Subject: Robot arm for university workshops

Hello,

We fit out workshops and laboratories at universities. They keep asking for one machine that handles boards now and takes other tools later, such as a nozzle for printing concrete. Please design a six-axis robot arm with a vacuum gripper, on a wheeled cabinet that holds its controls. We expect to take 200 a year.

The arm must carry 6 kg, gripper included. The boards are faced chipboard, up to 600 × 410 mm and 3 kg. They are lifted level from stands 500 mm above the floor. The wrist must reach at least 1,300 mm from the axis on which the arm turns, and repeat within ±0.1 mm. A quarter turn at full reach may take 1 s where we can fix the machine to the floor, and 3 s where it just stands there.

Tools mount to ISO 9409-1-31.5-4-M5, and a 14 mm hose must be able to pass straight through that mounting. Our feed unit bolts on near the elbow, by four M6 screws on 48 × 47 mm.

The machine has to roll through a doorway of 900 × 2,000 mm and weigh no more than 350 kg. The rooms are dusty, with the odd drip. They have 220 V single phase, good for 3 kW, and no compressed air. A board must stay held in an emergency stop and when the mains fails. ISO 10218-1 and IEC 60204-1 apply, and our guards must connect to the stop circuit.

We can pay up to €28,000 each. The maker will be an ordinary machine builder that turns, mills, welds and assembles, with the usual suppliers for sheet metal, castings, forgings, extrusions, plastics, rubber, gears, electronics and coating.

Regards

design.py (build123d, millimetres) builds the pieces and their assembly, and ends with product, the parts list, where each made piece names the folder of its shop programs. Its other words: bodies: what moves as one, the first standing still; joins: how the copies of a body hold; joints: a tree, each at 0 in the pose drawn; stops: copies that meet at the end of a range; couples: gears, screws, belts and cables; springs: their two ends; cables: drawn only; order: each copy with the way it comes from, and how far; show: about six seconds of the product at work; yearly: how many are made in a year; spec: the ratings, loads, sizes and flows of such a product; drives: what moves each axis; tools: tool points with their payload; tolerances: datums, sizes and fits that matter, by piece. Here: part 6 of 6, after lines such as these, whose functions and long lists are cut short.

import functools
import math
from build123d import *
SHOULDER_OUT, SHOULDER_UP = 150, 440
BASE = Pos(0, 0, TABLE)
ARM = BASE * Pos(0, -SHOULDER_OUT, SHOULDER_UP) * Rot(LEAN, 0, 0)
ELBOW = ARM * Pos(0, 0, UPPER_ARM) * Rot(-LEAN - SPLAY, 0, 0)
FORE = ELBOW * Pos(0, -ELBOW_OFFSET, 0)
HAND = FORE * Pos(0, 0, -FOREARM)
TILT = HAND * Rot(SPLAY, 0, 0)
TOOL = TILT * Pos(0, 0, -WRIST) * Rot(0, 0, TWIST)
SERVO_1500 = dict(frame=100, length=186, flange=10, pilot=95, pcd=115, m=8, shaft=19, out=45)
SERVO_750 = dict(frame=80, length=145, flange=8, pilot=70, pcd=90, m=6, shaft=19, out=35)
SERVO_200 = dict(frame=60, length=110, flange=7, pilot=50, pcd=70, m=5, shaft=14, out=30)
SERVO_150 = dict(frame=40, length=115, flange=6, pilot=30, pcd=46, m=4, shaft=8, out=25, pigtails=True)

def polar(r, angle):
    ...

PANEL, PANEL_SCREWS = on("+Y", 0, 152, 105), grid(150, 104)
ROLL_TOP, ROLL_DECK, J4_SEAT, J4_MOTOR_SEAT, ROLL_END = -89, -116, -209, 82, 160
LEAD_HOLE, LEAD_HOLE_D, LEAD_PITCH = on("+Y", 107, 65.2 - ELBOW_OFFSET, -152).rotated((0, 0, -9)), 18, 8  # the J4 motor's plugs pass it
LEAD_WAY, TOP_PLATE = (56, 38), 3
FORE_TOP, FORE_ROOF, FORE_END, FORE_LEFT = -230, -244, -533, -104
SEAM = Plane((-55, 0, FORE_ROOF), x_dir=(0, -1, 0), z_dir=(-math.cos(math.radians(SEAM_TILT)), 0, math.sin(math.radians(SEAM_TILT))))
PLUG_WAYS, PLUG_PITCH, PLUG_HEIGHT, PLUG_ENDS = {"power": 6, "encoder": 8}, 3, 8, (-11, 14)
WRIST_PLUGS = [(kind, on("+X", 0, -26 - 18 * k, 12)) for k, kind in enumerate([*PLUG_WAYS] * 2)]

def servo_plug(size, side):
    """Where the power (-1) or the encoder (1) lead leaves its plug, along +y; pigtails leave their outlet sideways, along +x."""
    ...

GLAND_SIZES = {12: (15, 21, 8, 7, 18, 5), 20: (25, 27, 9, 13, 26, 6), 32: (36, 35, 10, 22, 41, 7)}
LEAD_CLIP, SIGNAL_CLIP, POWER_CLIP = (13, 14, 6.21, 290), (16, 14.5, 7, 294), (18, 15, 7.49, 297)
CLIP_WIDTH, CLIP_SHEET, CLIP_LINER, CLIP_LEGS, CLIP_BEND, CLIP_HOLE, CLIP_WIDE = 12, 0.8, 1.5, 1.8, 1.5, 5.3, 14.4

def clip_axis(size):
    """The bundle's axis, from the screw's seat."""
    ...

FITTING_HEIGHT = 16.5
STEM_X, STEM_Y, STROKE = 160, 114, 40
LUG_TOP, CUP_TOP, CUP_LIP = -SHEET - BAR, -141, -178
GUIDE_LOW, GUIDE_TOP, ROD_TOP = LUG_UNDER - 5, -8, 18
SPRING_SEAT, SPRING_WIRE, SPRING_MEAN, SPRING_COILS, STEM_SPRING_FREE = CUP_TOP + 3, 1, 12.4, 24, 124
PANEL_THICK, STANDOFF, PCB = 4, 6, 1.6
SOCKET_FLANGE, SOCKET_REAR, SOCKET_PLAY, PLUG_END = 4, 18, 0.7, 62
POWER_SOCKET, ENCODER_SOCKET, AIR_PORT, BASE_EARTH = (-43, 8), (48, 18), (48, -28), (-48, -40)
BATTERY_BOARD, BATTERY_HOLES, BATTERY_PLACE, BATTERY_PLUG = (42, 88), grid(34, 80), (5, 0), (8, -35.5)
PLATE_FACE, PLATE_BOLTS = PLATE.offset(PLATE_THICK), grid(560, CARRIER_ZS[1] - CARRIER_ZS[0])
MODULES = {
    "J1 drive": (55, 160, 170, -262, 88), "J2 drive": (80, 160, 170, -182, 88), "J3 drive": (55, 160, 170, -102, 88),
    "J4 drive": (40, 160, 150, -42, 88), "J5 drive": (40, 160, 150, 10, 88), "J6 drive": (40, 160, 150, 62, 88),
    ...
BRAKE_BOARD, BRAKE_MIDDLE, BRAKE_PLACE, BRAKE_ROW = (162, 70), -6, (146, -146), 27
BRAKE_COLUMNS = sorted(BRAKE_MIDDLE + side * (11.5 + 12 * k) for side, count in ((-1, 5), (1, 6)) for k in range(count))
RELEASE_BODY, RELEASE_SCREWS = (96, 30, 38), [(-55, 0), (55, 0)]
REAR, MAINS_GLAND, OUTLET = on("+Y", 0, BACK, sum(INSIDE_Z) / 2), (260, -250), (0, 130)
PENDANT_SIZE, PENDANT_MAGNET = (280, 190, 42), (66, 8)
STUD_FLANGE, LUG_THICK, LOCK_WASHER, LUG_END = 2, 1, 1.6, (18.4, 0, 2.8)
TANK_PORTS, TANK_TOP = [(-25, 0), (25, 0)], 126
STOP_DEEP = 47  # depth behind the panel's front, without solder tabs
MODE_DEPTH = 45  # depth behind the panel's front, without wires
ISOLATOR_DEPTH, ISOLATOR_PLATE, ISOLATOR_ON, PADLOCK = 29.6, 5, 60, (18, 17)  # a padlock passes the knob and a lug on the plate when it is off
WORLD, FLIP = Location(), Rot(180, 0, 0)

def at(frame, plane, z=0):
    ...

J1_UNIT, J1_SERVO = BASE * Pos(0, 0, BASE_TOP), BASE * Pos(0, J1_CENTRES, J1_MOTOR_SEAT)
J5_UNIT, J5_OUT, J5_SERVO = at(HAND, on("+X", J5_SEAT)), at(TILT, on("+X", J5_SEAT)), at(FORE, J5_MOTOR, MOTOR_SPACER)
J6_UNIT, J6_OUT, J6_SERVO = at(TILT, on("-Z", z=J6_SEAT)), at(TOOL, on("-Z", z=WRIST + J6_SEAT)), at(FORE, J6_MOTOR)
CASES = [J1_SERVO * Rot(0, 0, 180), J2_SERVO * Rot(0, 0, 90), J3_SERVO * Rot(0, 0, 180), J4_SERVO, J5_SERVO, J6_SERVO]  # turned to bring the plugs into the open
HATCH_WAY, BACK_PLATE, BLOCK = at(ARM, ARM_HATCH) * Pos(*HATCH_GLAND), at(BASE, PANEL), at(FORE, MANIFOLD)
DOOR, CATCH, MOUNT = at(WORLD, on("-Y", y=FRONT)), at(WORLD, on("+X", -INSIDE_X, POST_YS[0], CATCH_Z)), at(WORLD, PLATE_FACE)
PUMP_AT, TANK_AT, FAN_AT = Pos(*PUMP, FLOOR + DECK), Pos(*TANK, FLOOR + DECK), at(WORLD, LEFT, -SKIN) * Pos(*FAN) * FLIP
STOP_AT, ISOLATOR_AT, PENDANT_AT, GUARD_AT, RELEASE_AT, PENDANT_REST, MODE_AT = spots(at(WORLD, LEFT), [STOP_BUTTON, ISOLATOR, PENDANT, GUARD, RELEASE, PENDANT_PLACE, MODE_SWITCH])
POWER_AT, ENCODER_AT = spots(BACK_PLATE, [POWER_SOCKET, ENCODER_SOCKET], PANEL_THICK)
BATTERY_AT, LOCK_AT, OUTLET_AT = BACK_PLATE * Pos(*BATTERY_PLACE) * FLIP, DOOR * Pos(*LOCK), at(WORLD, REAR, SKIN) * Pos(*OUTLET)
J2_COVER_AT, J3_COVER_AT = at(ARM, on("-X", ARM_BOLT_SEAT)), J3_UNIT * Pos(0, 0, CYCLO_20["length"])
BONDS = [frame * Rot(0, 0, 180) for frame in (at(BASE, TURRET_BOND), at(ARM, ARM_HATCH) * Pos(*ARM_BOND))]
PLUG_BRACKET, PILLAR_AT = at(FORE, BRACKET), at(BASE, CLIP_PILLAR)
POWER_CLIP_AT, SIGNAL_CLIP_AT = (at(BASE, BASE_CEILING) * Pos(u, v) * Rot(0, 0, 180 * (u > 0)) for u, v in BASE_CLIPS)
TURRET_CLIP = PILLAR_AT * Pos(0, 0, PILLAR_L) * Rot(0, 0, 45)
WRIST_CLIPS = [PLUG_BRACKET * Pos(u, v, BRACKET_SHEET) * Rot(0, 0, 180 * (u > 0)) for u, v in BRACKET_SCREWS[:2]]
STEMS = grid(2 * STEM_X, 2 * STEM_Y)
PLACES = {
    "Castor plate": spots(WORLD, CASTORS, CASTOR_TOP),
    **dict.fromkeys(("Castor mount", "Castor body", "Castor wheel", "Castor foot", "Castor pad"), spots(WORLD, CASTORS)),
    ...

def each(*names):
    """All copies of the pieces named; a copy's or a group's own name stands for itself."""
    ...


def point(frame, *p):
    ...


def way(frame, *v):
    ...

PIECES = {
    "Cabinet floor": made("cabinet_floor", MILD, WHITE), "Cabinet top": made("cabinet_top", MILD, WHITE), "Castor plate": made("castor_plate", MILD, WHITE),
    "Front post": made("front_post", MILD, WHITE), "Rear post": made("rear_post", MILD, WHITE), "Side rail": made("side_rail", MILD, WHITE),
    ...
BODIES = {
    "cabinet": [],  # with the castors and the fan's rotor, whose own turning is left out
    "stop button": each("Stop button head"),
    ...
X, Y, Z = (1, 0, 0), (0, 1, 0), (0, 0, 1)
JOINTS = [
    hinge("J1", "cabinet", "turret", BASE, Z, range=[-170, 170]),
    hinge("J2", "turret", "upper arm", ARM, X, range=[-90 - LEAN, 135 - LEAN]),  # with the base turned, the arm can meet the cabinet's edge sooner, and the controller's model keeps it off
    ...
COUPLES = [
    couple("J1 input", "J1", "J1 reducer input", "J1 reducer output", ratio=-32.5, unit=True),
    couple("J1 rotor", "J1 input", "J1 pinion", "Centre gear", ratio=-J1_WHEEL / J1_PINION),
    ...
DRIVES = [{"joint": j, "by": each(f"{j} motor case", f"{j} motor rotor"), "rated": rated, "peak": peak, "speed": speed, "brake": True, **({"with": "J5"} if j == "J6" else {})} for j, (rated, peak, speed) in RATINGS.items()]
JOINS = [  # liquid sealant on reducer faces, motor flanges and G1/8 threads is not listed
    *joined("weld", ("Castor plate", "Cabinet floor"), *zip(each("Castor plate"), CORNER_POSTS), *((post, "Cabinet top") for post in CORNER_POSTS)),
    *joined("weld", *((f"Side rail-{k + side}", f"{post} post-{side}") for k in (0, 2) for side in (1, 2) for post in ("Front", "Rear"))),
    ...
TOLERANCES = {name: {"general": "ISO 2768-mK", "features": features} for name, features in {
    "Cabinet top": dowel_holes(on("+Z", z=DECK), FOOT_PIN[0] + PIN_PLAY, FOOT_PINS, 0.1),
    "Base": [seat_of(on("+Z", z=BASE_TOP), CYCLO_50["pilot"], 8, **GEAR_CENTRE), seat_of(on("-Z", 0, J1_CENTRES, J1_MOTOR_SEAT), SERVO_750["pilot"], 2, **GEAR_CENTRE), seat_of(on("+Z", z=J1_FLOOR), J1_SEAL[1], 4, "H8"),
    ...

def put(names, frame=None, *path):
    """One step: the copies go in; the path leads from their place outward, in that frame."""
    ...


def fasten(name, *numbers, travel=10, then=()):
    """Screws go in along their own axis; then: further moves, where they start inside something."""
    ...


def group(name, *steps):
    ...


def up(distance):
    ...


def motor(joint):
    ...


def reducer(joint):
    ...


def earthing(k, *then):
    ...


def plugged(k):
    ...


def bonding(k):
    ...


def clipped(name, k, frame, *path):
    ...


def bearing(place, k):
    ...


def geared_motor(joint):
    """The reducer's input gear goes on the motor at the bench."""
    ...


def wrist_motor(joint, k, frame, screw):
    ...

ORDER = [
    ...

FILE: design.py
    group("base", put("Base"), put("Foot pin; Diamond pin", BASE, up(-20)), put("Stop post", BASE, up(40)), put("Stop pad-1", BASE, up(30)), put("J1 seal", BASE, up(60)),
          clipped("Power clip", 1, BASE, up(-200)), clipped("Signal clip", 1, BASE, up(-200)), fasten("Clip screw, thread lock", 1, 2, travel=190),
          group("J1 motor", put(motor("J1")), put("J1 pinion", J1_SERVO, up(30)), fasten("J1 pinion set screw, thread lock")),
          put("@J1 motor", BASE, up(-230)), fasten("J1 motor screw", travel=190),
          group("J1 reducer", put(reducer("J1")), put("Centre gear", BASE, up(-10)), fasten("Centre gear screw, thread lock")),
          put("@J1 reducer", BASE, up(50)), fasten("J1 case screw", travel=30), put("J1 tube", BASE, up(120)), fasten("J1 tube screw, thread lock"),
          put("Side cover", BASE, (20, 0, 0)), fasten("Side cover screw"), *plugged(1), *plugged(2),
          group("connector plate", put("Connector plate"), put("Earth stud-3", BACK_PLATE, up(20)), put("Base socket; Power socket; Vacuum bulkhead", BACK_PLATE, up(30)), fasten("Socket screw", travel=20),
                fasten("Power socket screw", travel=20), put("Bulkhead nut", BACK_PLATE, up(-25)), put("Battery board standoff", BACK_PLATE, up(-25)), put("Battery board", BACK_PLATE, up(-25)), fasten("Battery board screw")),
          put("@connector plate", BACK_PLATE, up(40)), fasten("Connector plate screw")),
    put("@base", BASE, up(20)), fasten("Foot bolt"), put("Base plug; Power plug", BACK_PLATE, up(20)), *earthing(3),
    group("turret", put("Turret"), put("Stop dog", BASE, (0, -210, 0)), put("Stop stud-1; Stop stud-2", BASE, (-50, 0, 0))),
    put("@turret", BASE, up(20)), put("Turret washer", BASE, up(30), (0, 4, 0), up(230)), fasten("Turret bolt", travel=240), *plugged(4), *bonding(1),
    put("Clip pillar", BASE, up(240)), clipped("Lead clip", 1, BASE, up(200)), fasten("Clip screw, thread lock", 3, travel=200),
    put("J2 reducer case; J2 reducer carrier", BASE, (-60, 0, 0)), fasten("J2 case screw"), put("Harness gland-1", BASE, (-30, 0, 0)),
    group("upper arm", put("Upper arm"), put("Elbow stop; Shoulder stop", ARM, (90, 0, 0)), put("Stop sleeve; Stop pad-2; Stop pad-3", ARM, (70, 0, 0)),
          put("J3 reducer case; J3 reducer carrier", ARM, (70, 0, 0)), fasten("J3 case screw"), put("Harness gland-3", ARM, (0, 30, 0))),
    put("@upper arm", BASE, (-80, 0, 0)), put("J2 O-ring", J2_COVER_AT, up(40)), put("J2 cover", J2_COVER_AT, up(40)), fasten("J2 carrier bolt", travel=30), *plugged(5), *bonding(2),
    geared_motor("J2"), put("@J2 motor", BASE, (320, 0, 0)), fasten("J2 motor screw", travel=220),
    group("elbow", put("Elbow"), put("Stop stud-3", ELBOW, (-80, 0, 0)), put("Lead bush", at(ELBOW, LEAD_HOLE), up(20)), put("Harness gland-4", ELBOW, (-70, 0, 0)),
          group("J4 reducer", put(reducer("J4")), put("J4 wheel shim", FORE, up(10)), put("J4 bevel wheel", FORE, up(10)), fasten("J4 wheel screw, thread lock")),
          put("@J4 reducer", FORE, up(-80)), put("J4 ring", FORE, up(-30)), fasten("J4 ring screw"), put("J4 tube", FORE, up(170)), fasten("J4 tube screw, thread lock", travel=30),
          group("J4 motor", put(motor("J4")), put("J4 pinion shim", FORE, (-10, 0, 0)), put("J4 bevel pinion", FORE, (-30, 0, 0)), fasten("J4 pinion set screw, thread lock", travel=20)),
          put("@J4 motor", FORE, (150, 0, 0)), fasten("J4 motor screw", travel=110), *plugged(3), *plugged(6)),
    put("@elbow", ELBOW, (80, 0, 0)), fasten("J3 carrier bolt", travel=30),
    geared_motor("J3"), put("@J3 motor", ELBOW, (260, 0, 0)), fasten("J3 motor screw", travel=160),
    put("J3 O-ring", J3_COVER_AT, up(30)), put("J3 cover", J3_COVER_AT, up(30)), fasten("J3 cover screw"), *plugged(7),
    group("forearm", put("Forearm"), put("Bell mouth", FORE, up(35)), put("J4 seal", FORE, up(20))), put("@forearm", FORE, up(-30)), fasten("Forearm screw", travel=300), put("Channel plug", FORE, up(-60), (90, 0, 0)),
    group("wrist arm", put("Wrist arm"), put("Wrist pin", HAND, up(15))), put("@wrist arm", HAND, up(-20)),
    fasten("Wrist arm screw", 1, 4, then=[way(HAND, -40, 0, 0)]), fasten("Wrist arm screw", 2, 3, travel=170), put("Key way plug", HAND, up(-25)),
    group("J5 reducer", put(reducer("J5")), put(bearing("J5 input", 1), HAND, (-30, 0, 0)), put(bearing("J5 input", 2), HAND, (15, 0, 0)), put("Bearing housing", HAND, (-30, 0, 0)), fasten("Bearing housing screw, thread lock"),
          put("J5 pulley", HAND, (-20, 0, 0)), fasten("J5 pulley set screw, thread lock", travel=30), put("Shaft bearing inner ring; Shaft bearing outer ring", HAND, (-10, 0, 0)), put("J5 circlip", HAND, (-10, 0, 0))),
    put("@J5 reducer", HAND, (70, 0, 0)), fasten("J5 case screw"),
    group("cross shaft", put("Cross shaft"), put("Wrist wheel shim", HAND, (30, 0, 0)), put("Wrist bevel wheel", HAND, (30, 0, 0)), fasten("Bevel wheel set screw, thread lock")),
    put("@cross shaft", HAND, (80, 0, 0)), put("J6 pulley", HAND, (-20, 0, 0)), fasten("J6 pulley set screw, thread lock", travel=20, then=[way(HAND, -30, 0, 0)]),
    group("tilting body", put("Tilting body"), put("Mouth", TILT, up(130)),
          group("pinion shaft", put("Pinion shaft"), put(bearing("Pinion", 1), TILT, up(35)), put("Bearing spacer", TILT, up(30)), put(bearing("Pinion", 2), TILT, up(20))),
          put("@pinion shaft", TILT, up(-55)), fasten("Spacer set screw, thread lock"), put("Wrist pinion shim", TILT, up(14), (30, 0, 0)), put("Wrist bevel pinion", TILT, up(12), (30, 0, 0)), fasten("Bevel pinion set screw, thread lock", travel=20),
          group("J6 reducer", put(reducer("J6")), put(bearing("J6 input", 1), TILT, up(10)), put("Input spacer", TILT, up(-25)), put(bearing("J6 input", 2), TILT, up(-20)), put("J6 wheel", TILT, up(10)), fasten("J6 wheel screw, thread lock")),
          put("@J6 reducer", TILT, up(-35)), put("Snap ring", TILT, up(-15)), put("J6 seal", TILT, up(-10)),
          put("Wrist gasket", TILT, up(-25)), put("J6 ring", TILT, up(-25)), fasten("J6 ring screw"), put("Tool flange", TILT, up(-15)), fasten("Tool flange screw"),
          put("Wrist grease plug", TILT, (0, 20, 0)), put("Wave washer", TILT, (-15, 0, 0))),
    put("@tilting body", TILT, (40, 0, 0)), fasten("Tilting body screw", travel=20),
    group("tilt cap", put("Tilt cap"), put("Cap bearing inner ring; Cap bearing outer ring", TILT, (-10, 0, 0))),
    put("@tilt cap", TILT, (30, 0, 0)), fasten("Tilt cap screw"),
    put("Motor spacer", J5_SERVO, up(40)), *wrist_motor("J5", 1, J5_SERVO, "Motor spacer screw"), *wrist_motor("J6", 2, J6_SERVO, "Motor plate screw"),
    group("plug bracket", put("Plug bracket"), put("Wrist power socket; Wrist encoder socket", PLUG_BRACKET, (-50, 0, 0))), put("@plug bracket", PLUG_BRACKET, up(70)),
    clipped("Lead clip", 2, PLUG_BRACKET, up(70)), clipped("Lead clip", 3, PLUG_BRACKET, up(70)), fasten("Clip screw, thread lock", 4, 5, 6, travel=70),
    put("Wrist power plug; Wrist encoder plug", PLUG_BRACKET, (8, 0, 0), up(60)),
    {"put": each("J5 belt"), "in_place": "threaded"}, {"put": each("J6 belt"), "in_place": "threaded"},  # each motor is slid toward the wrist, then drawn back and tightened
    put("Manifold", BLOCK, up(20)), fasten("Manifold screw"),
    *(put(f"Manifold fitting-{k + 1}; Manifold fitting collar-{k + 1}", seat, up(20)) for k, seat in enumerate(PLACES["Manifold fitting"])),
    group("hatch", put("Arm hatch"), put("Harness gland-2", HATCH_WAY, up(20)), put("Hatch gland nut", HATCH_WAY, up(-20))),
    put("@hatch", HATCH_WAY, up(20)), fasten("Hatch screw, thread lock"),
    group("turret lid", put("Turret lid"), put("Lid strip", BASE, (0, -20, 0))), put("@turret lid", BASE, (0, 150, 0)), fasten("Turret lid screw, thread lock"), put("Shoulder cover", BASE, (20, 0, 0)), fasten("Shoulder cover screw"),
    put("Shoulder cap; Elbow cap", ARM, (-30, 0, 0)), fasten("Shoulder cap screw"), fasten("Elbow cap screw", travel=30),
    put("Elbow cover", ELBOW, (20, 0, 0)), fasten("Elbow cover screw"), put("Roll cap", ELBOW, (50, 0, 0)), fasten("Roll cap screw", travel=25), put("Top plate", FORE, up(10)), fasten("Top plate screw"), put("Grommet", FORE, up(15)),
    put("Forearm cover", at(FORE, SEAM), up(60)), fasten("Forearm cover screw", travel=50), {"put": each("Cable tie"), "in_place": "tied"}, put("Wrist cover", HAND, (-20, 0, 0)), fasten("Wrist cover screw"),
    group("gripper", put("Gripper plate"), put("Gripper bar", TOOL, up(-10)), put("Lug", TOOL, up(-10)), put("Tool pin; Centring ring", TOOL, up(15)), put("Stem guide; Stem rod; Stem spring", TOOL, up(-60)), put("Stem nut", TOOL, up(50)),
          put("Cup back; Suction cup", TOOL, up(-15)), put("Stem fitting; Stem fitting collar", TOOL, up(15))),
    put("@gripper", TOOL, up(-60)), fasten("Gripper screw"), put("Work board", TOOL, up(-20)),
]


# ======================================================================
# Cables and tubes
# ======================================================================
def via(body, frame, place, heading):
    return [body, Vector(point(frame, *place)), Vector(way(frame, *heading)).normalized()]


def cable(d, finish, *through):
    return {"d": d, "finish": finish, "through": [[body, [round(v, 2) for v in place], [round(v, 4) for v in heading]] for body, place, heading in through]}


def back(body, place, heading):
    return [body, place, -heading]


def strand(course, u, v):
    """The course of one lead that lies at u, v in the bundle."""
    side, last, out = Vector(X), course[0][2], []
    for body, place, heading in course:
        side, last = side - (last + heading) * (side.dot(heading) / (1 + last.dot(heading))), heading
        out.append([body, place + side * u + heading.cross(side) * v, heading])
    return out


NX, NY, NZ = (-1, 0, 0), (0, -1, 0), (0, 0, -1)
RUBBER, GREY, RED, CLEAR_TUBE = "black rubber", "#3a3c42 rubber", "#b0243a plastic", "#e8ecef plastic"
MOTOR_BODIES = ("cabinet", "turret", "elbow", "elbow", "forearm", "forearm")
MOTOR_SIZES = (SERVO_750, SERVO_1500, SERVO_750, SERVO_200, SERVO_150, SERVO_150)
GLANDS = PLACES["Harness gland"]
HARNESS = [
    via("cabinet", BASE, (0, 0, 172), Z), via("turret", BASE, (0, 0, 298), Z),
    via("turret", GLANDS[0], (0, 0, -24), Z), via("turret", GLANDS[0], (0, 0, 40), Z),
    via("turret", BASE, (-255, -45, 365), (-0.45, -0.8, 0.35)), via("upper arm", ARM, (-292, 0, 120), (0.2, 0, 1)),
    via("upper arm", GLANDS[1], (0, 0, 40), NZ), via("upper arm", GLANDS[1], (0, 0, -8), NZ),
    via("upper arm", ARM, (-145, 0, 230), Z), via("upper arm", ARM, (-137, 0, 418), Z),
    via("upper arm", GLANDS[2], (0, 0, -13), Z), via("upper arm", GLANDS[2], (0, 0, 36), Z),
    via("upper arm", ELBOW, (-185, 135, 94), (-0.8, -0.55, -0.15)), via("upper arm", ELBOW, (-222, 20, -8), (0.15, -0.6, -0.8)),
    via("elbow", ELBOW, (-150, -74, -120), (0.85, -0.3, -0.35)),
    via("elbow", GLANDS[3], (0, 0, 38), NZ), via("elbow", GLANDS[3], (0, 0, -11), NZ),
]


def plug(k, side):
    return via(MOTOR_BODIES[k], CASES[k], servo_plug(MOTOR_SIZES[k], side), NY)


def through_clip(body, frame, size, heading):
    x, _, z = clip_axis(size)
    return [via(body, frame, (x, end * heading * CLIP_WIDTH / 2, z), (0, heading, 0)) for end in (-1, 1)]


def base_loop(side, u, v):
    """Slack by which the connector plate comes out, the clip, and the loop in which J1's twist is spread over 580 mm."""
    frame, size = (POWER_CLIP_AT, POWER_CLIP) if side < 0 else (SIGNAL_CLIP_AT, SIGNAL_CLIP)
    slack, loop = ([via("cabinet", BASE, (-side * x, y, z), (-side * a, b, c)) for (x, y, z), (a, b, c) in points] for points in (SLACK, TWIST_LOOP))
    return strand([*slack, *through_clip("cabinet", frame, size, side), *loop], u, v)


SLACK = [((60, 88, 72), (0.35, -0.3, -0.9)), ((90, 66, 44), (0.9, -0.4, 0)), ((118, 68, 85), (0, 0.35, 0.95)), ((92, 66, 152), (-0.45, -0.6, 0.65))]
TWIST_LOOP = [((74, -52, 115), (-0.1, -0.25, -1)), ((42, -48, 55), (-0.8, 0.6, 0)), ((9, -4, 112), (-0.05, 0.15, 1))]
# Each lead's place in its clip: radius and angle, for J2 to J6 and the vacuum tube
IN_CLIP = {-1: [(4.7, 0), (5.7, 91), (6, 155), (6, 215), (6, 275)], 1: [(5.5, 57 * k) for k in range(5)] + [(5, 294)]}


def wrist_place(k, side):
    """The four wrist leads lie on a square."""
    return 2.8 * side, 2.8 * (2 * k - 9)


def wrist_end(k, side, half):
    """From behind the J6 motor's rail, through a clip on the plug bracket, down to the socket (0) or the plug (1) of that lead."""
    seat, out = at(PLUG_BRACKET, WRIST_PLUGS[2 * (k - 4) + (side > 0)][1]), 2 * half - 1
    bend = [via("forearm", seat, (19, 0, 31 * out), NX)] * (k > 4 or side > 0)
    u, v = wrist_place(k, side)
    rail = via("forearm", FORE, (u - 45, -30 * out - v, -379 - 0.6 * u), (-0.6, 0, -0.8))
    return [rail, *strand(through_clip("forearm", WRIST_CLIPS[half], LEAD_CLIP, out), u, v), *bend, via("forearm", seat, up(PLUG_ENDS[half]), up(-out))]


def motor_lead(k, side):
    """The power and brake lead (-1) or the encoder lead (1) of motor k, from its socket in the base."""
    x, z = -side * (47 + 9 * (k % 2)), PANEL.origin.Z + (POWER_SOCKET if side < 0 else ENCODER_SOCKET)[1] + 9 * (k // 2 - 1)
    course = [via("cabinet", BASE, (x, PANEL.origin.Y + PANEL_THICK - SOCKET_REAR, z), NY)]
    if k == 0:
        course += [via("cabinet", BASE, (x, 60, z + 20), NY), via("cabinet", BASE, (-side * 34, -25, 92), (side * 0.3, -0.1, -0.9))]
    else:
        course += base_loop(side, *polar(*IN_CLIP[side][k - 1]))
    if k == 1:
        inside = [via("turret", BASE, (5, 14, 298), Z), *through_clip("turret", TURRET_CLIP, LEAD_CLIP, -1), via("turret", BASE, (50, -48, 380), (-0.4, -0.7, 0.6))]
        course += strand([via("cabinet", BASE, (5, 14, 172), Z), *inside], 3.4 * side + 0.9, 0) + [via("turret", BASE, (75, -72, SHOULDER_UP + 15 * side), X)]
    if k > 1:
        slot = 2 * k + (side > 0)
        course += strand(HARNESS, *polar(7.5, 45 * slot))
        row = 7 * slot - 50
        if k == 2:
            course += [via("elbow", ELBOW, (22 + 4 * side, -62, -103), (0.3, 0.6, 0.75)), via("elbow", ELBOW, (78, -12 + 8 * side, -60), (1, 0.3, 0))]
        else:
            course += [via("elbow", ELBOW, (row + 8, -126, -106), NY)]
        if k == 3:
            course += [via("elbow", FORE, (32, 40 + 6 * side, -108), (1, -0.15, 0)), via("elbow", FORE, (LEAD_WAY[0], LEAD_WAY[1] + 3.2 * side, ROLL_TOP + 2), (0.25, 0, 1)),
                       via("elbow", FORE, (94 + 5 * side, 62, -56), (0.6, 0.8, 0)), via("elbow", FORE, (105 + 5 * side, 92, -115), NZ), *(via("elbow", at(ELBOW, LEAD_HOLE), (-side * LEAD_PITCH / 2, 0, z), NZ) for z in (2, -11)),
                       via("elbow", FORE, (112 + 7 * side, 38, -178), (0.4, -0.1, -0.9)), via("elbow", FORE, (157, 9 * side + 6, -199), (1, -0.3, 0))]
    if k > 3:  # free for 470 mm between the neck's gland and the clip
        u, v = (1.3 * w for w in wrist_place(k, side))
        down = [via("elbow", FORE, (0, 0, -114), NZ), *(via("forearm", FORE, *p) for p in (((0, 0, FORE_ROOF - 4), NZ), ((-8, 34, -305), (-0.25, 0.1, -1))))]
        course += [via("elbow", FORE, (u, 20 - v, -93), NY), *strand(down, u, v)]
    d = (6.5, 8.5, 6.5, 6, 6, 6)[k] if side < 0 else 5
    return cable(d, RED if (k, side) == (5, 1) else RUBBER if k == 3 else GREY, *course, *(wrist_end(k, side, 0) if k > 3 else [plug(k, side)]))


def pigtail(k, side):
    """A wrist motor's own lead. It lies along the motor while that goes in, and is then plugged in under the cover."""
    outlet = servo_plug(SERVO_150, side)
    beside = [via("forearm", CASES[k], (20, 18, outlet[2] + 1), (0.95, -0.2, 0.2)), via("forearm", CASES[k], (36 - 4 * (k - 4), 2, outlet[2] + 24), (0.05, -0.6, 0.8))]
    return cable(6 if side < 0 else 5, RUBBER, via("forearm", CASES[k], outlet, X), *beside, *wrist_end(k, side, 1))


def mouth_of(body, seat):
    return via(body, seat, up(FITTING_HEIGHT + 4), Z)


def cup_tube(stem, port, *points):
    return cable(6, CLEAR_TUBE, mouth_of("cups", PLACES["Stem fitting"][stem]), *(via("forearm", FORE, *p) for p in points), back(*mouth_of("forearm", PLACES["Manifold fitting"][port])))


def terminal(name, row, u=0):
    """A point on a unit's upper (1) or lower (-1) terminal block."""
    _, height, depth, *place = MODULES[name]
    return via("cabinet", MOUNT * Pos(*place), (u, row * 0.3 * height, depth + 10), Z)


def board_terminal(column, row):
    return via("cabinet", MOUNT * Pos(*BRAKE_PLACE), (BRAKE_COLUMNS[column], row * BRAKE_ROW, STANDOFF + PCB + 10), Z)


def wire(d, finish, first, second, clear=225):
    """A lead between two terminals of the mounting plate, in a loop that stands so far in front of it."""
    y, run = PLATE_FACE.origin.Y - clear, Vector(second[1].X - first[1].X, 0, second[1].Z - first[1].Z)
    r = min(30, run.length / 2)
    ends = [Vector(end[1].X, y + r, end[1].Z) for end in (first, second)]
    return cable(d, finish, first, ["cabinet", ends[0], first[2]], ["cabinet", (ends[0] + ends[1]) / 2 - Vector(0, r, 0), run.normalized()], ["cabinet", ends[1], -second[2]], back(*second))


def loose_wire(d, finish, start, end, *points):
    """A lead from a part on the walls or the floor to a terminal."""
    return cable(d, finish, start, *(via("cabinet", WORLD, *p) for p in points), ["cabinet", Vector(end[1].X, 150, end[1].Z), Vector(Y)], back(*end))


def trunk(d, finish, start, gland, end, *points):
    """From the back of the base, through its gland in the cabinet's top."""
    return cable(d, finish, start, via("cabinet", gland, up(24), NZ), via("cabinet", gland, up(-16), NZ), *(via("cabinet", WORLD, *p) for p in points), back(*end))


def encoder_lead(k):
    """Below its gland the encoder trunk parts into six screened leads, each straight to its drive's socket."""
    end, (u, v) = terminal(DRIVE_NAMES[k], -1, 5), polar(4.1, 60 * k)
    x = end[1].X
    down = [(((x - 48) / 2, 205 - 5 * k, 655), (x + 48, -150, -60)), ((x, 85 + 5 * k, 560), NZ)]
    return cable(4, GREY, via("cabinet", PLACES["Encoder gland"][0], (u, v, -12), NZ), *(via("cabinet", WORLD, *p) for p in down), back(*end))


def on_left(unit, depth, u=0):
    """A terminal behind a unit in the left panel."""
    return via("cabinet", unit, (u, 0, -depth), NZ)


def lug_end(body, k):
    return via(body, PLACES["Earth lug"][k], LUG_END, X)


def release_way(k):
    """From the brake release, over the drives and down in front of them."""
    return ((-255, 215 - 4 * k, 655), (0.7, -0.7, 0)), ((-60, 30, 560 - 5 * k), (0.7, 0, -0.7))


MAINS_AT = at(WORLD, REAR) * Pos(*MAINS_GLAND)
MAINS, SIGNAL, EARTH_WIRE = "black plastic", "blue plastic", "green plastic"
DRIVE_NAMES, CONTROL_ROW = [f"J{k} drive" for k in range(1, 7)], 1.25  # the control supply's terminals are at the top of the upper block
LINK_ROW = 0.75  # the DC link's terminals are at its bottom

# Mains, 220 V, 16 A: gland > isolator > breaker > filter > contactor > power stages of drives J1 to J6 (2.5 mm2). All terminals are finger-safe.
#   Ahead of the contactor: filter > power supply, and filter > the drives' control supplies (1.5 mm2), so that encoders and EtherCAT stay alive in a stop.
#   The DC links of the J1, J2 and J3 drives are joined (plus and minus, 2.5 mm2), so that the J2 drive's chopper and the braking resistor serve all three.
#   The braking resistor's thermal switch lies in series with the contactor's coil.
# Earth: mains lead > earth bar > filter, drives and mounting plate, and a stud each on frame, door and base; turret, elbow and forearm through their motors' earth cores;
#   the upper arm by a strap from the turret.
# 24 V, 6.5 A from the power supply: controller and pendant 1 A, safety relay and contactor coil 0.5 A;
#   the brake board's steady inlet 4 A, of which 2.4 A are looped on, through the safety relay's contacts, to its switched inlet.
# Motors, peak 16, 28, 16, 6, 6 and 6 A: each from its drive, through the terminal strip, the power trunk and its own lead (1.5 mm2 for J2, 0.75 for J1 and J3, 0.5 for the wrist).
#   In the power plug each phase of J2 has two 23 A contacts, of J1 and J3 two 13 A contacts, of the wrist one; with 12 for the brakes and 6 earths that is 39 of the 40 small ones.
#   The terminal strip takes 18 phases, 12 brake cores and 7 earths: 37 of its 40 ways.
# Brakes, 24 V, 2.4 A in all: brake board > brake release > terminal strip > two cores of each motor's power lead. A suppressor across each coil lets it close at once.
#   A release button changes both poles of its brake over to the power supply itself, so that the arm can be moved by hand with the drives dead.
# Encoders, 5 V from the drives, 3.6 V from the battery board: one screened lead each, through the smaller plug and the encoder trunk.
# Valve 0.13 A, pump 1.3 A and fan 0.16 A: on the brake board's steady rail, so that the load stays held in a stop.
# Vacuum switch, and the anchor loop on the guard socket's two spare contacts: inputs of the controller.
# Stop button, pendant (stop, enabling switch, reset) and guard socket (fence door or scanner): two channels each to the safety relay. It tells the controller to stop,
#   then opens both safe-torque-off inputs of every drive, and drops the contactor and the supply of the brakes.
#   It resets only by the pendant's button, and only if the contactor's mirror contact has closed.
# Mode key, one opening and one closing contact to the safety relay, which passes the mode to the controller. Automatic: the guard must be shut, and the enabling switch
#   counts for nothing. Teach: the guard may be open, the enabling switch must be held, and the tool moves at 250 mm a second at most. Turning the key is a stop.
# Vacuum: pump > tank > valve > switch > manifold > cups; the valve's third port vents the cups. Without current it stays open to the tank, so that the board does not fall.
CABLES = [
    *(motor_lead(k, side) for k in range(6) for side in (-1, 1)),
    *(pigtail(k, side) for k in (4, 5) for side in (-1, 1)),
    cable(6, CLEAR_TUBE, via("cabinet", BACK_PLATE * Pos(*AIR_PORT), up(PANEL_THICK - 18), NZ), *base_loop(1, *polar(*IN_CLIP[1][5]))[1:], *HARNESS[:14],
          via("elbow", FORE, (-120, 140, -120), (0.5, -0.4, -0.75)), via("elbow", FORE, (-100, 100, -195), (-0.5, -0.5, -0.6)), via("elbow", FORE, (-195, 75, -212), (-1, -0.1, -0.25)),
          via("forearm", FORE, (-264, 75, -283), NZ), via("forearm", FORE, (-176, 70, -393), (0.8, -0.05, -0.6)), back(*mouth_of("forearm", PLACES["Manifold fitting"][1]))),
    # The cup tubes are 50 longer than the way round the wrist at any J5 and J6; their slack lies behind the forearm
    cup_tube(0, 0, ((-148, -10, -638), (0.3, 0.9, 0.2)), ((-90, 70, -615), (0.6, 0.1, 0.8)), ((-36, 88, -520), (0.45, 0.1, 0.9)), ((-8, 96, -430), (0, 0.1, 1)), ((-14, 105, -360), Z),
             ((14, 90, -330), (0.9, -0.4, 0)), ((42, 70, -370), (0, -0.25, -1)), ((42, 61, -420), (-0.1, -0.1, -1))),
    cup_tube(1, 3, ((134, -65, -584), (-0.45, 0.4, 0.8)), ((5, 22, -530), (-0.6, 0.8, -0.1)), ((-70, 110, -535), (-0.45, 0.9, 0.1)), ((-85, 160, -490), (0.25, 0.1, 1))),
    cup_tube(2, 2, ((191, 90, -505), (-0.1, 0, 1)), ((83, 85, -317), (-1, 0.2, 0.2)), ((-14, 135, -390), (-0.3, 0.1, -1))),
    cup_tube(3, 4, ((-192, 102, -620), (0, -0.1, 1)), ((-150, 122, -490), (0.3, 0.25, 0.9)), ((-132, 150, -335), (0.1, 0.15, 1)), ((-98, 158, -290), X), ((-68, 146, -350), (0, -0.15, -1)), ((-66, 132, -410), (0, -0.2, -1))),
    cable(3, RED, via("cabinet", BATTERY_AT, (*BATTERY_PLUG, STANDOFF + PCB + 6), Z), via("cabinet", BASE, (-30, 118, 140), NX), via("cabinet", BASE, (-50, 118, 133), (-0.8, 0, -0.6)), via("cabinet", ENCODER_AT, (14, 0, -SOCKET_REAR), Z)),
    trunk(21, RUBBER, via("cabinet", POWER_AT, up(PLUG_END), Z), PLACES["Power gland"][0], terminal("Terminal strip", 1, 7), ((79, 266, 655), (0.75, -0.54, -0.42)), ((115, 240, 585), NZ), ((115, 240, 465), NZ)),
    cable(12, RUBBER, via("cabinet", ENCODER_AT, up(PLUG_END), Z), via("cabinet", PLACES["Encoder gland"][0], up(GLAND_SIZES[20][1]), NZ), via("cabinet", PLACES["Encoder gland"][0], up(-12), NZ)),
    *(encoder_lead(k) for k in range(6)),
    trunk(6, CLEAR_TUBE, via("cabinet", BACK_PLATE * Pos(*AIR_PORT), up(PANEL_THICK + 14), Z), PLACES["Small gland"][0], terminal("Vacuum switch", 1, 6), ((100, 205, 672), (1, -0.1, -0.15)), ((264, 225, 570), NZ), ((264, 225, 470), NZ)),
    loose_wire(4, EARTH_WIRE, lug_end("cabinet", 2), terminal("Earth bar", 1, 24), ((8, 185, 815), (-0.1, 1, 0)), ((2, 270, 812), (0, 1, -0.2)), ((0, 298, 765), NZ), ((0, 298, 725), NZ),
               ((-60, 200, 680), (-0.5, -0.8, -0.3)), ((-119, 60, 450), NZ)),
    cable(4, EARTH_WIRE, via("turret", BONDS[0], LUG_END, X), *(via("turret", BASE, *p) for p in (((-106, 72, 366), (-0.5, 0, -0.85)), ((-160, 48, 338), (-0.75, -0.6, -0.15)), ((-234, -45, 345), (-0.45, -0.85, 0.3)))),
          via("upper arm", ARM, (-272, 25, 100), (0.2, 0.3, 0.9)), via("upper arm", ARM, (-222, 76, 135), (1, 0.1, -0.1)), back(*via("upper arm", BONDS[1], LUG_END, X))),
    cable(6, CLEAR_TUBE, via("cabinet", PUMP_AT, (39, 0, 106), Z), via("cabinet", WORLD, (172, 55, 270), (-0.25, -1, 0)), back(*via("cabinet", TANK_AT, (*TANK_PORTS[1], TANK_TOP), Z))),
    loose_wire(6, CLEAR_TUBE, via("cabinet", TANK_AT, (*TANK_PORTS[0], TANK_TOP), Z), terminal("Vacuum valve", -1, -5)),
    wire(6, CLEAR_TUBE, terminal("Vacuum valve", 1), terminal("Vacuum switch", 1, -6), 90),
    cable(10, RUBBER, via("cabinet", MAINS_AT, up(90), NZ), via("cabinet", MAINS_AT, up(-80), NZ), *(via("cabinet", WORLD, *p) for p in (((-275, 20, 200), (0, -0.8, 0.6)), ((-262, -85, 480), Z))), back(*on_left(ISOLATOR_AT, ISOLATOR_DEPTH, -10))),
    cable(4, EARTH_WIRE, via("cabinet", MAINS_AT, up(90), NZ), via("cabinet", MAINS_AT, up(-80), NZ), via("cabinet", WORLD, (-215, 270, 210), (0.8, 0, 0.6)), back(*terminal("Earth bar", -1, -24))),
    loose_wire(8, MAINS, on_left(ISOLATOR_AT, ISOLATOR_DEPTH, 10), terminal("Breaker", 1, -8), ((-265, -30, 600), (0, 0.7, -0.7))),
    wire(8, MAINS, terminal("Breaker", -1), terminal("Mains filter", 1, -12), 140),
    loose_wire(5, "yellow plastic", on_left(STOP_AT, STOP_DEEP), terminal("Safety relay", 1, 4), ((-200, -110, 590), (0.3, 0.7, -0.6))),
    loose_wire(5, "yellow plastic", on_left(PENDANT_AT, SOCKET_REAR, 6), terminal("Safety relay", 1), ((-220, 45, 590), (0.7, 0.1, -0.7))),
    loose_wire(6, SIGNAL, on_left(PENDANT_AT, SOCKET_REAR, -6), terminal("Controller", 1, 20), ((-100, 70, 640), X)),
    cable(6, RUBBER, via("cabinet", GUARD_AT, up(PLUG_END), Z), via("cabinet", GUARD_AT, (-40, -40, 95), (-1, -1, 0))),  # on to the site's fence
    loose_wire(5, "yellow plastic", on_left(GUARD_AT, SOCKET_REAR), terminal("Safety relay", 1, -7), ((-270, 80, 600), (0.6, -0.3, -0.7))),
    loose_wire(4, SIGNAL, on_left(GUARD_AT, SOCKET_REAR, 5), terminal("Controller", 1, 36), ((-100, 110, 660), X)),
    loose_wire(5, "yellow plastic", on_left(MODE_AT, MODE_DEPTH, 10), terminal("Safety relay", 1, 16), ((-200, -100, 520), (0.4, 0.7, -0.5))),
    loose_wire(5, "yellow plastic", on_left(MODE_AT, MODE_DEPTH, -10), terminal("Safety relay", 1, -16), ((-222, -90, 520), (0.4, 0.7, -0.5))),
    cable(8, RUBBER, via("cabinet", PENDANT_AT, up(PLUG_END), Z), via("cabinet", PENDANT_AT, (0, -45, 95), NY), via("cabinet", PENDANT_REST, (-10, PENDANT_SIZE[1] / 2, PENDANT_SIZE[2] / 2), NY)),  # its coiled length is left out
    wire(4, "yellow plastic", terminal("Safety relay", 1, 7), terminal("J1 drive", -1, -4), 280), wire(3, "yellow plastic", terminal("Contactor", -1, 14), terminal("Safety relay", -1, -7), 165),
    *(wire(4, "yellow plastic", terminal(a, -1, 14), terminal(b, -1, -4), 220) for a, b in zip(DRIVE_NAMES, DRIVE_NAMES[1:])),
    wire(3, SIGNAL, terminal("Safety relay", -1), terminal("Controller", -1, 48), 200),
    loose_wire(4, SIGNAL, via("cabinet", FAN_AT, (0, -60, 20), NY), board_terminal(9, -1), ((-280, 120, 330), (0.8, -0.5, 0)), ((100, 90, 280), X)),
    loose_wire(4, SIGNAL, via("cabinet", PUMP_AT, (-75, 0, 30), NX), board_terminal(8, -1), ((40, 110, 200), Z)),
    loose_wire(4, EARTH_WIRE, lug_end("cabinet", 0), terminal("Earth bar", -1)),
    loose_wire(4, EARTH_WIRE, lug_end("door", 1), terminal("Earth bar", -1, 24), ((200, -190, 175), (-0.2, 1, 0)), ((-20, -120, 190), (-0.8, 0.6, 0))),
    *(wire(4, EARTH_WIRE, terminal("Earth bar", 1, u), terminal(name, -1, -18), clear) for name, u, clear in (("Mains filter", -24, 120), ("J1 drive", -8, 230), ("Power supply", 8, 150))),
    wire(8, MAINS, terminal("Mains filter", -1, 8), terminal("Contactor", -1, -8), 160), wire(5, MAINS, terminal("Mains filter", 1, 12), terminal("Power supply", 1, -25), 175),
    wire(8, MAINS, terminal("Contactor", 1), terminal("J1 drive", 1, -12), 260),
    *(wire(6, MAINS, terminal(a, 1, 4), terminal(b, 1, -4)) for a, b in zip(DRIVE_NAMES, DRIVE_NAMES[1:])),
    wire(5, MAINS, terminal("Mains filter", -1, 20), terminal("J1 drive", CONTROL_ROW, -8), 275),
    *(wire(5, MAINS, terminal(a, CONTROL_ROW, 4), terminal(b, CONTROL_ROW, -4)) for a, b in zip(DRIVE_NAMES, DRIVE_NAMES[1:])),
    *(wire(4, SIGNAL, terminal(a, 1, 12), terminal(b, 1, -12), 215) for a, b in zip(DRIVE_NAMES, [*DRIVE_NAMES[1:], "Controller"])),
    *(wire(6, GREY, terminal(name, -1, -12), terminal("Terminal strip", -1, 16 * k - 44), 240 + 8 * k) for k, name in enumerate(DRIVE_NAMES)),
    wire(5, MAINS, terminal("J2 drive", 1, 25), terminal("Braking resistor", 1), 290),
    *(wire(6, MAINS, terminal(a, LINK_ROW, 4), terminal(b, LINK_ROW, -4)) for a, b in zip(DRIVE_NAMES, DRIVE_NAMES[1:3])),
    wire(4, RED, terminal("Power supply", 1, 25), terminal("Controller", -1, -40), 215), wire(4, RED, terminal("Power supply", -1, -30), terminal("Safety relay", -1, -4), 160),
    wire(4, RED, terminal("Power supply", -1, 30), board_terminal(10, -1), 110), wire(4, RED, board_terminal(9, 1), terminal("Safety relay", -1, 14), 170),
    wire(4, RED, terminal("Safety relay", -1, 4), board_terminal(0, -1), 185),
    wire(3, SIGNAL, terminal("Safety relay", 1, -4), terminal("Braking resistor", -1, -10), 300), wire(3, SIGNAL, terminal("Braking resistor", -1, 10), terminal("Contactor", 1, 12), 310),
    *(wire(4, SIGNAL, terminal("Controller", -1, 8 * k - 40), board_terminal(k, 1), 130) for k in range(1, 9)),
    *(loose_wire(4, RED, on_left(RELEASE_AT, RELEASE_BODY[2], 6 * k - 48), board_terminal(k, -1), *release_way(k)) for k in range(1, 7)),
    loose_wire(8, RED, on_left(RELEASE_AT, RELEASE_BODY[2], 12), terminal("Terminal strip", 1, -40), *release_way(8)),
    loose_wire(4, RED, on_left(RELEASE_AT, RELEASE_BODY[2], 30), terminal("Power supply", 1, 38), *release_way(10)),
    wire(4, SIGNAL, board_terminal(7, -1), terminal("Vacuum valve", -1, 6), 90), wire(3, SIGNAL, terminal("Vacuum switch", -1), terminal("Controller", -1, 40), 130),
]

product = {
    "name": "Six-axis industrial robot arm with vacuum gripper, on a wheeled cabinet",
    "yearly": 200,
    "pieces": PIECES,
    "bodies": BODIES,
    "joins": JOINS,
    "joints": JOINTS,
    "stops": [{"joint": "cup stroke", "at": end, "between": ["Stem rod-1", "Stem guide-1"]} for end in (0, STROKE)] + [{"joint": "door", "at": 0, "between": ["Door-1", "Magnetic catch-1"]}],
    "couples": COUPLES,
    "springs": [{"copy": f"Stem spring-{k + 1}", "from": ["gripper", point(TOOL, x, y, GUIDE_LOW)], "to": ["cups", point(TOOL, x, y, SPRING_SEAT)]} for k, (x, y) in enumerate(STEMS)],
    "drives": DRIVES,
    "tools": [{"on": "Tool flange-1", "at": point(TOOL, 0, 0, 0), "payload_kg": 6}],
    "tolerances": TOLERANCES,
    "order": ORDER,
    "cables": CABLES,
    "show": [
        {"move": {"J2": -18, "J3": -12, "J5": 30}, "seconds": 1.5},
        {"move": {"J1": 55, "J2": -35, "J3": -10, "J5": 45, "J6": 90}, "seconds": 2},
        {"move": {"J1": 10, "J2": -20, "J3": -25, "J4": 60, "J5": 20, "J6": -65}, "seconds": 1.8},
        {"move": {"J1": 0, "J2": 0, "J3": 0, "J4": 0, "J5": 0, "J6": 0}, "seconds": 2},
    ],
    "spec": {
        "grams": 300000,
        "volts": 220, "watts": 3000,
        "flows": [{"of": "air", "bar": 0.6, "in": point(TOOL, x, y, CUP_TOP - 14), "out": point(TOOL, x, y, ROD_TOP + FITTING_HEIGHT + 2), "bore": 3.5} for x, y in STEMS[:1]],  # 0.6 bar below the atmosphere, and one cup for the four
        "mates": [["Tool flange-1", "PCD 31.5"]],
    },
}
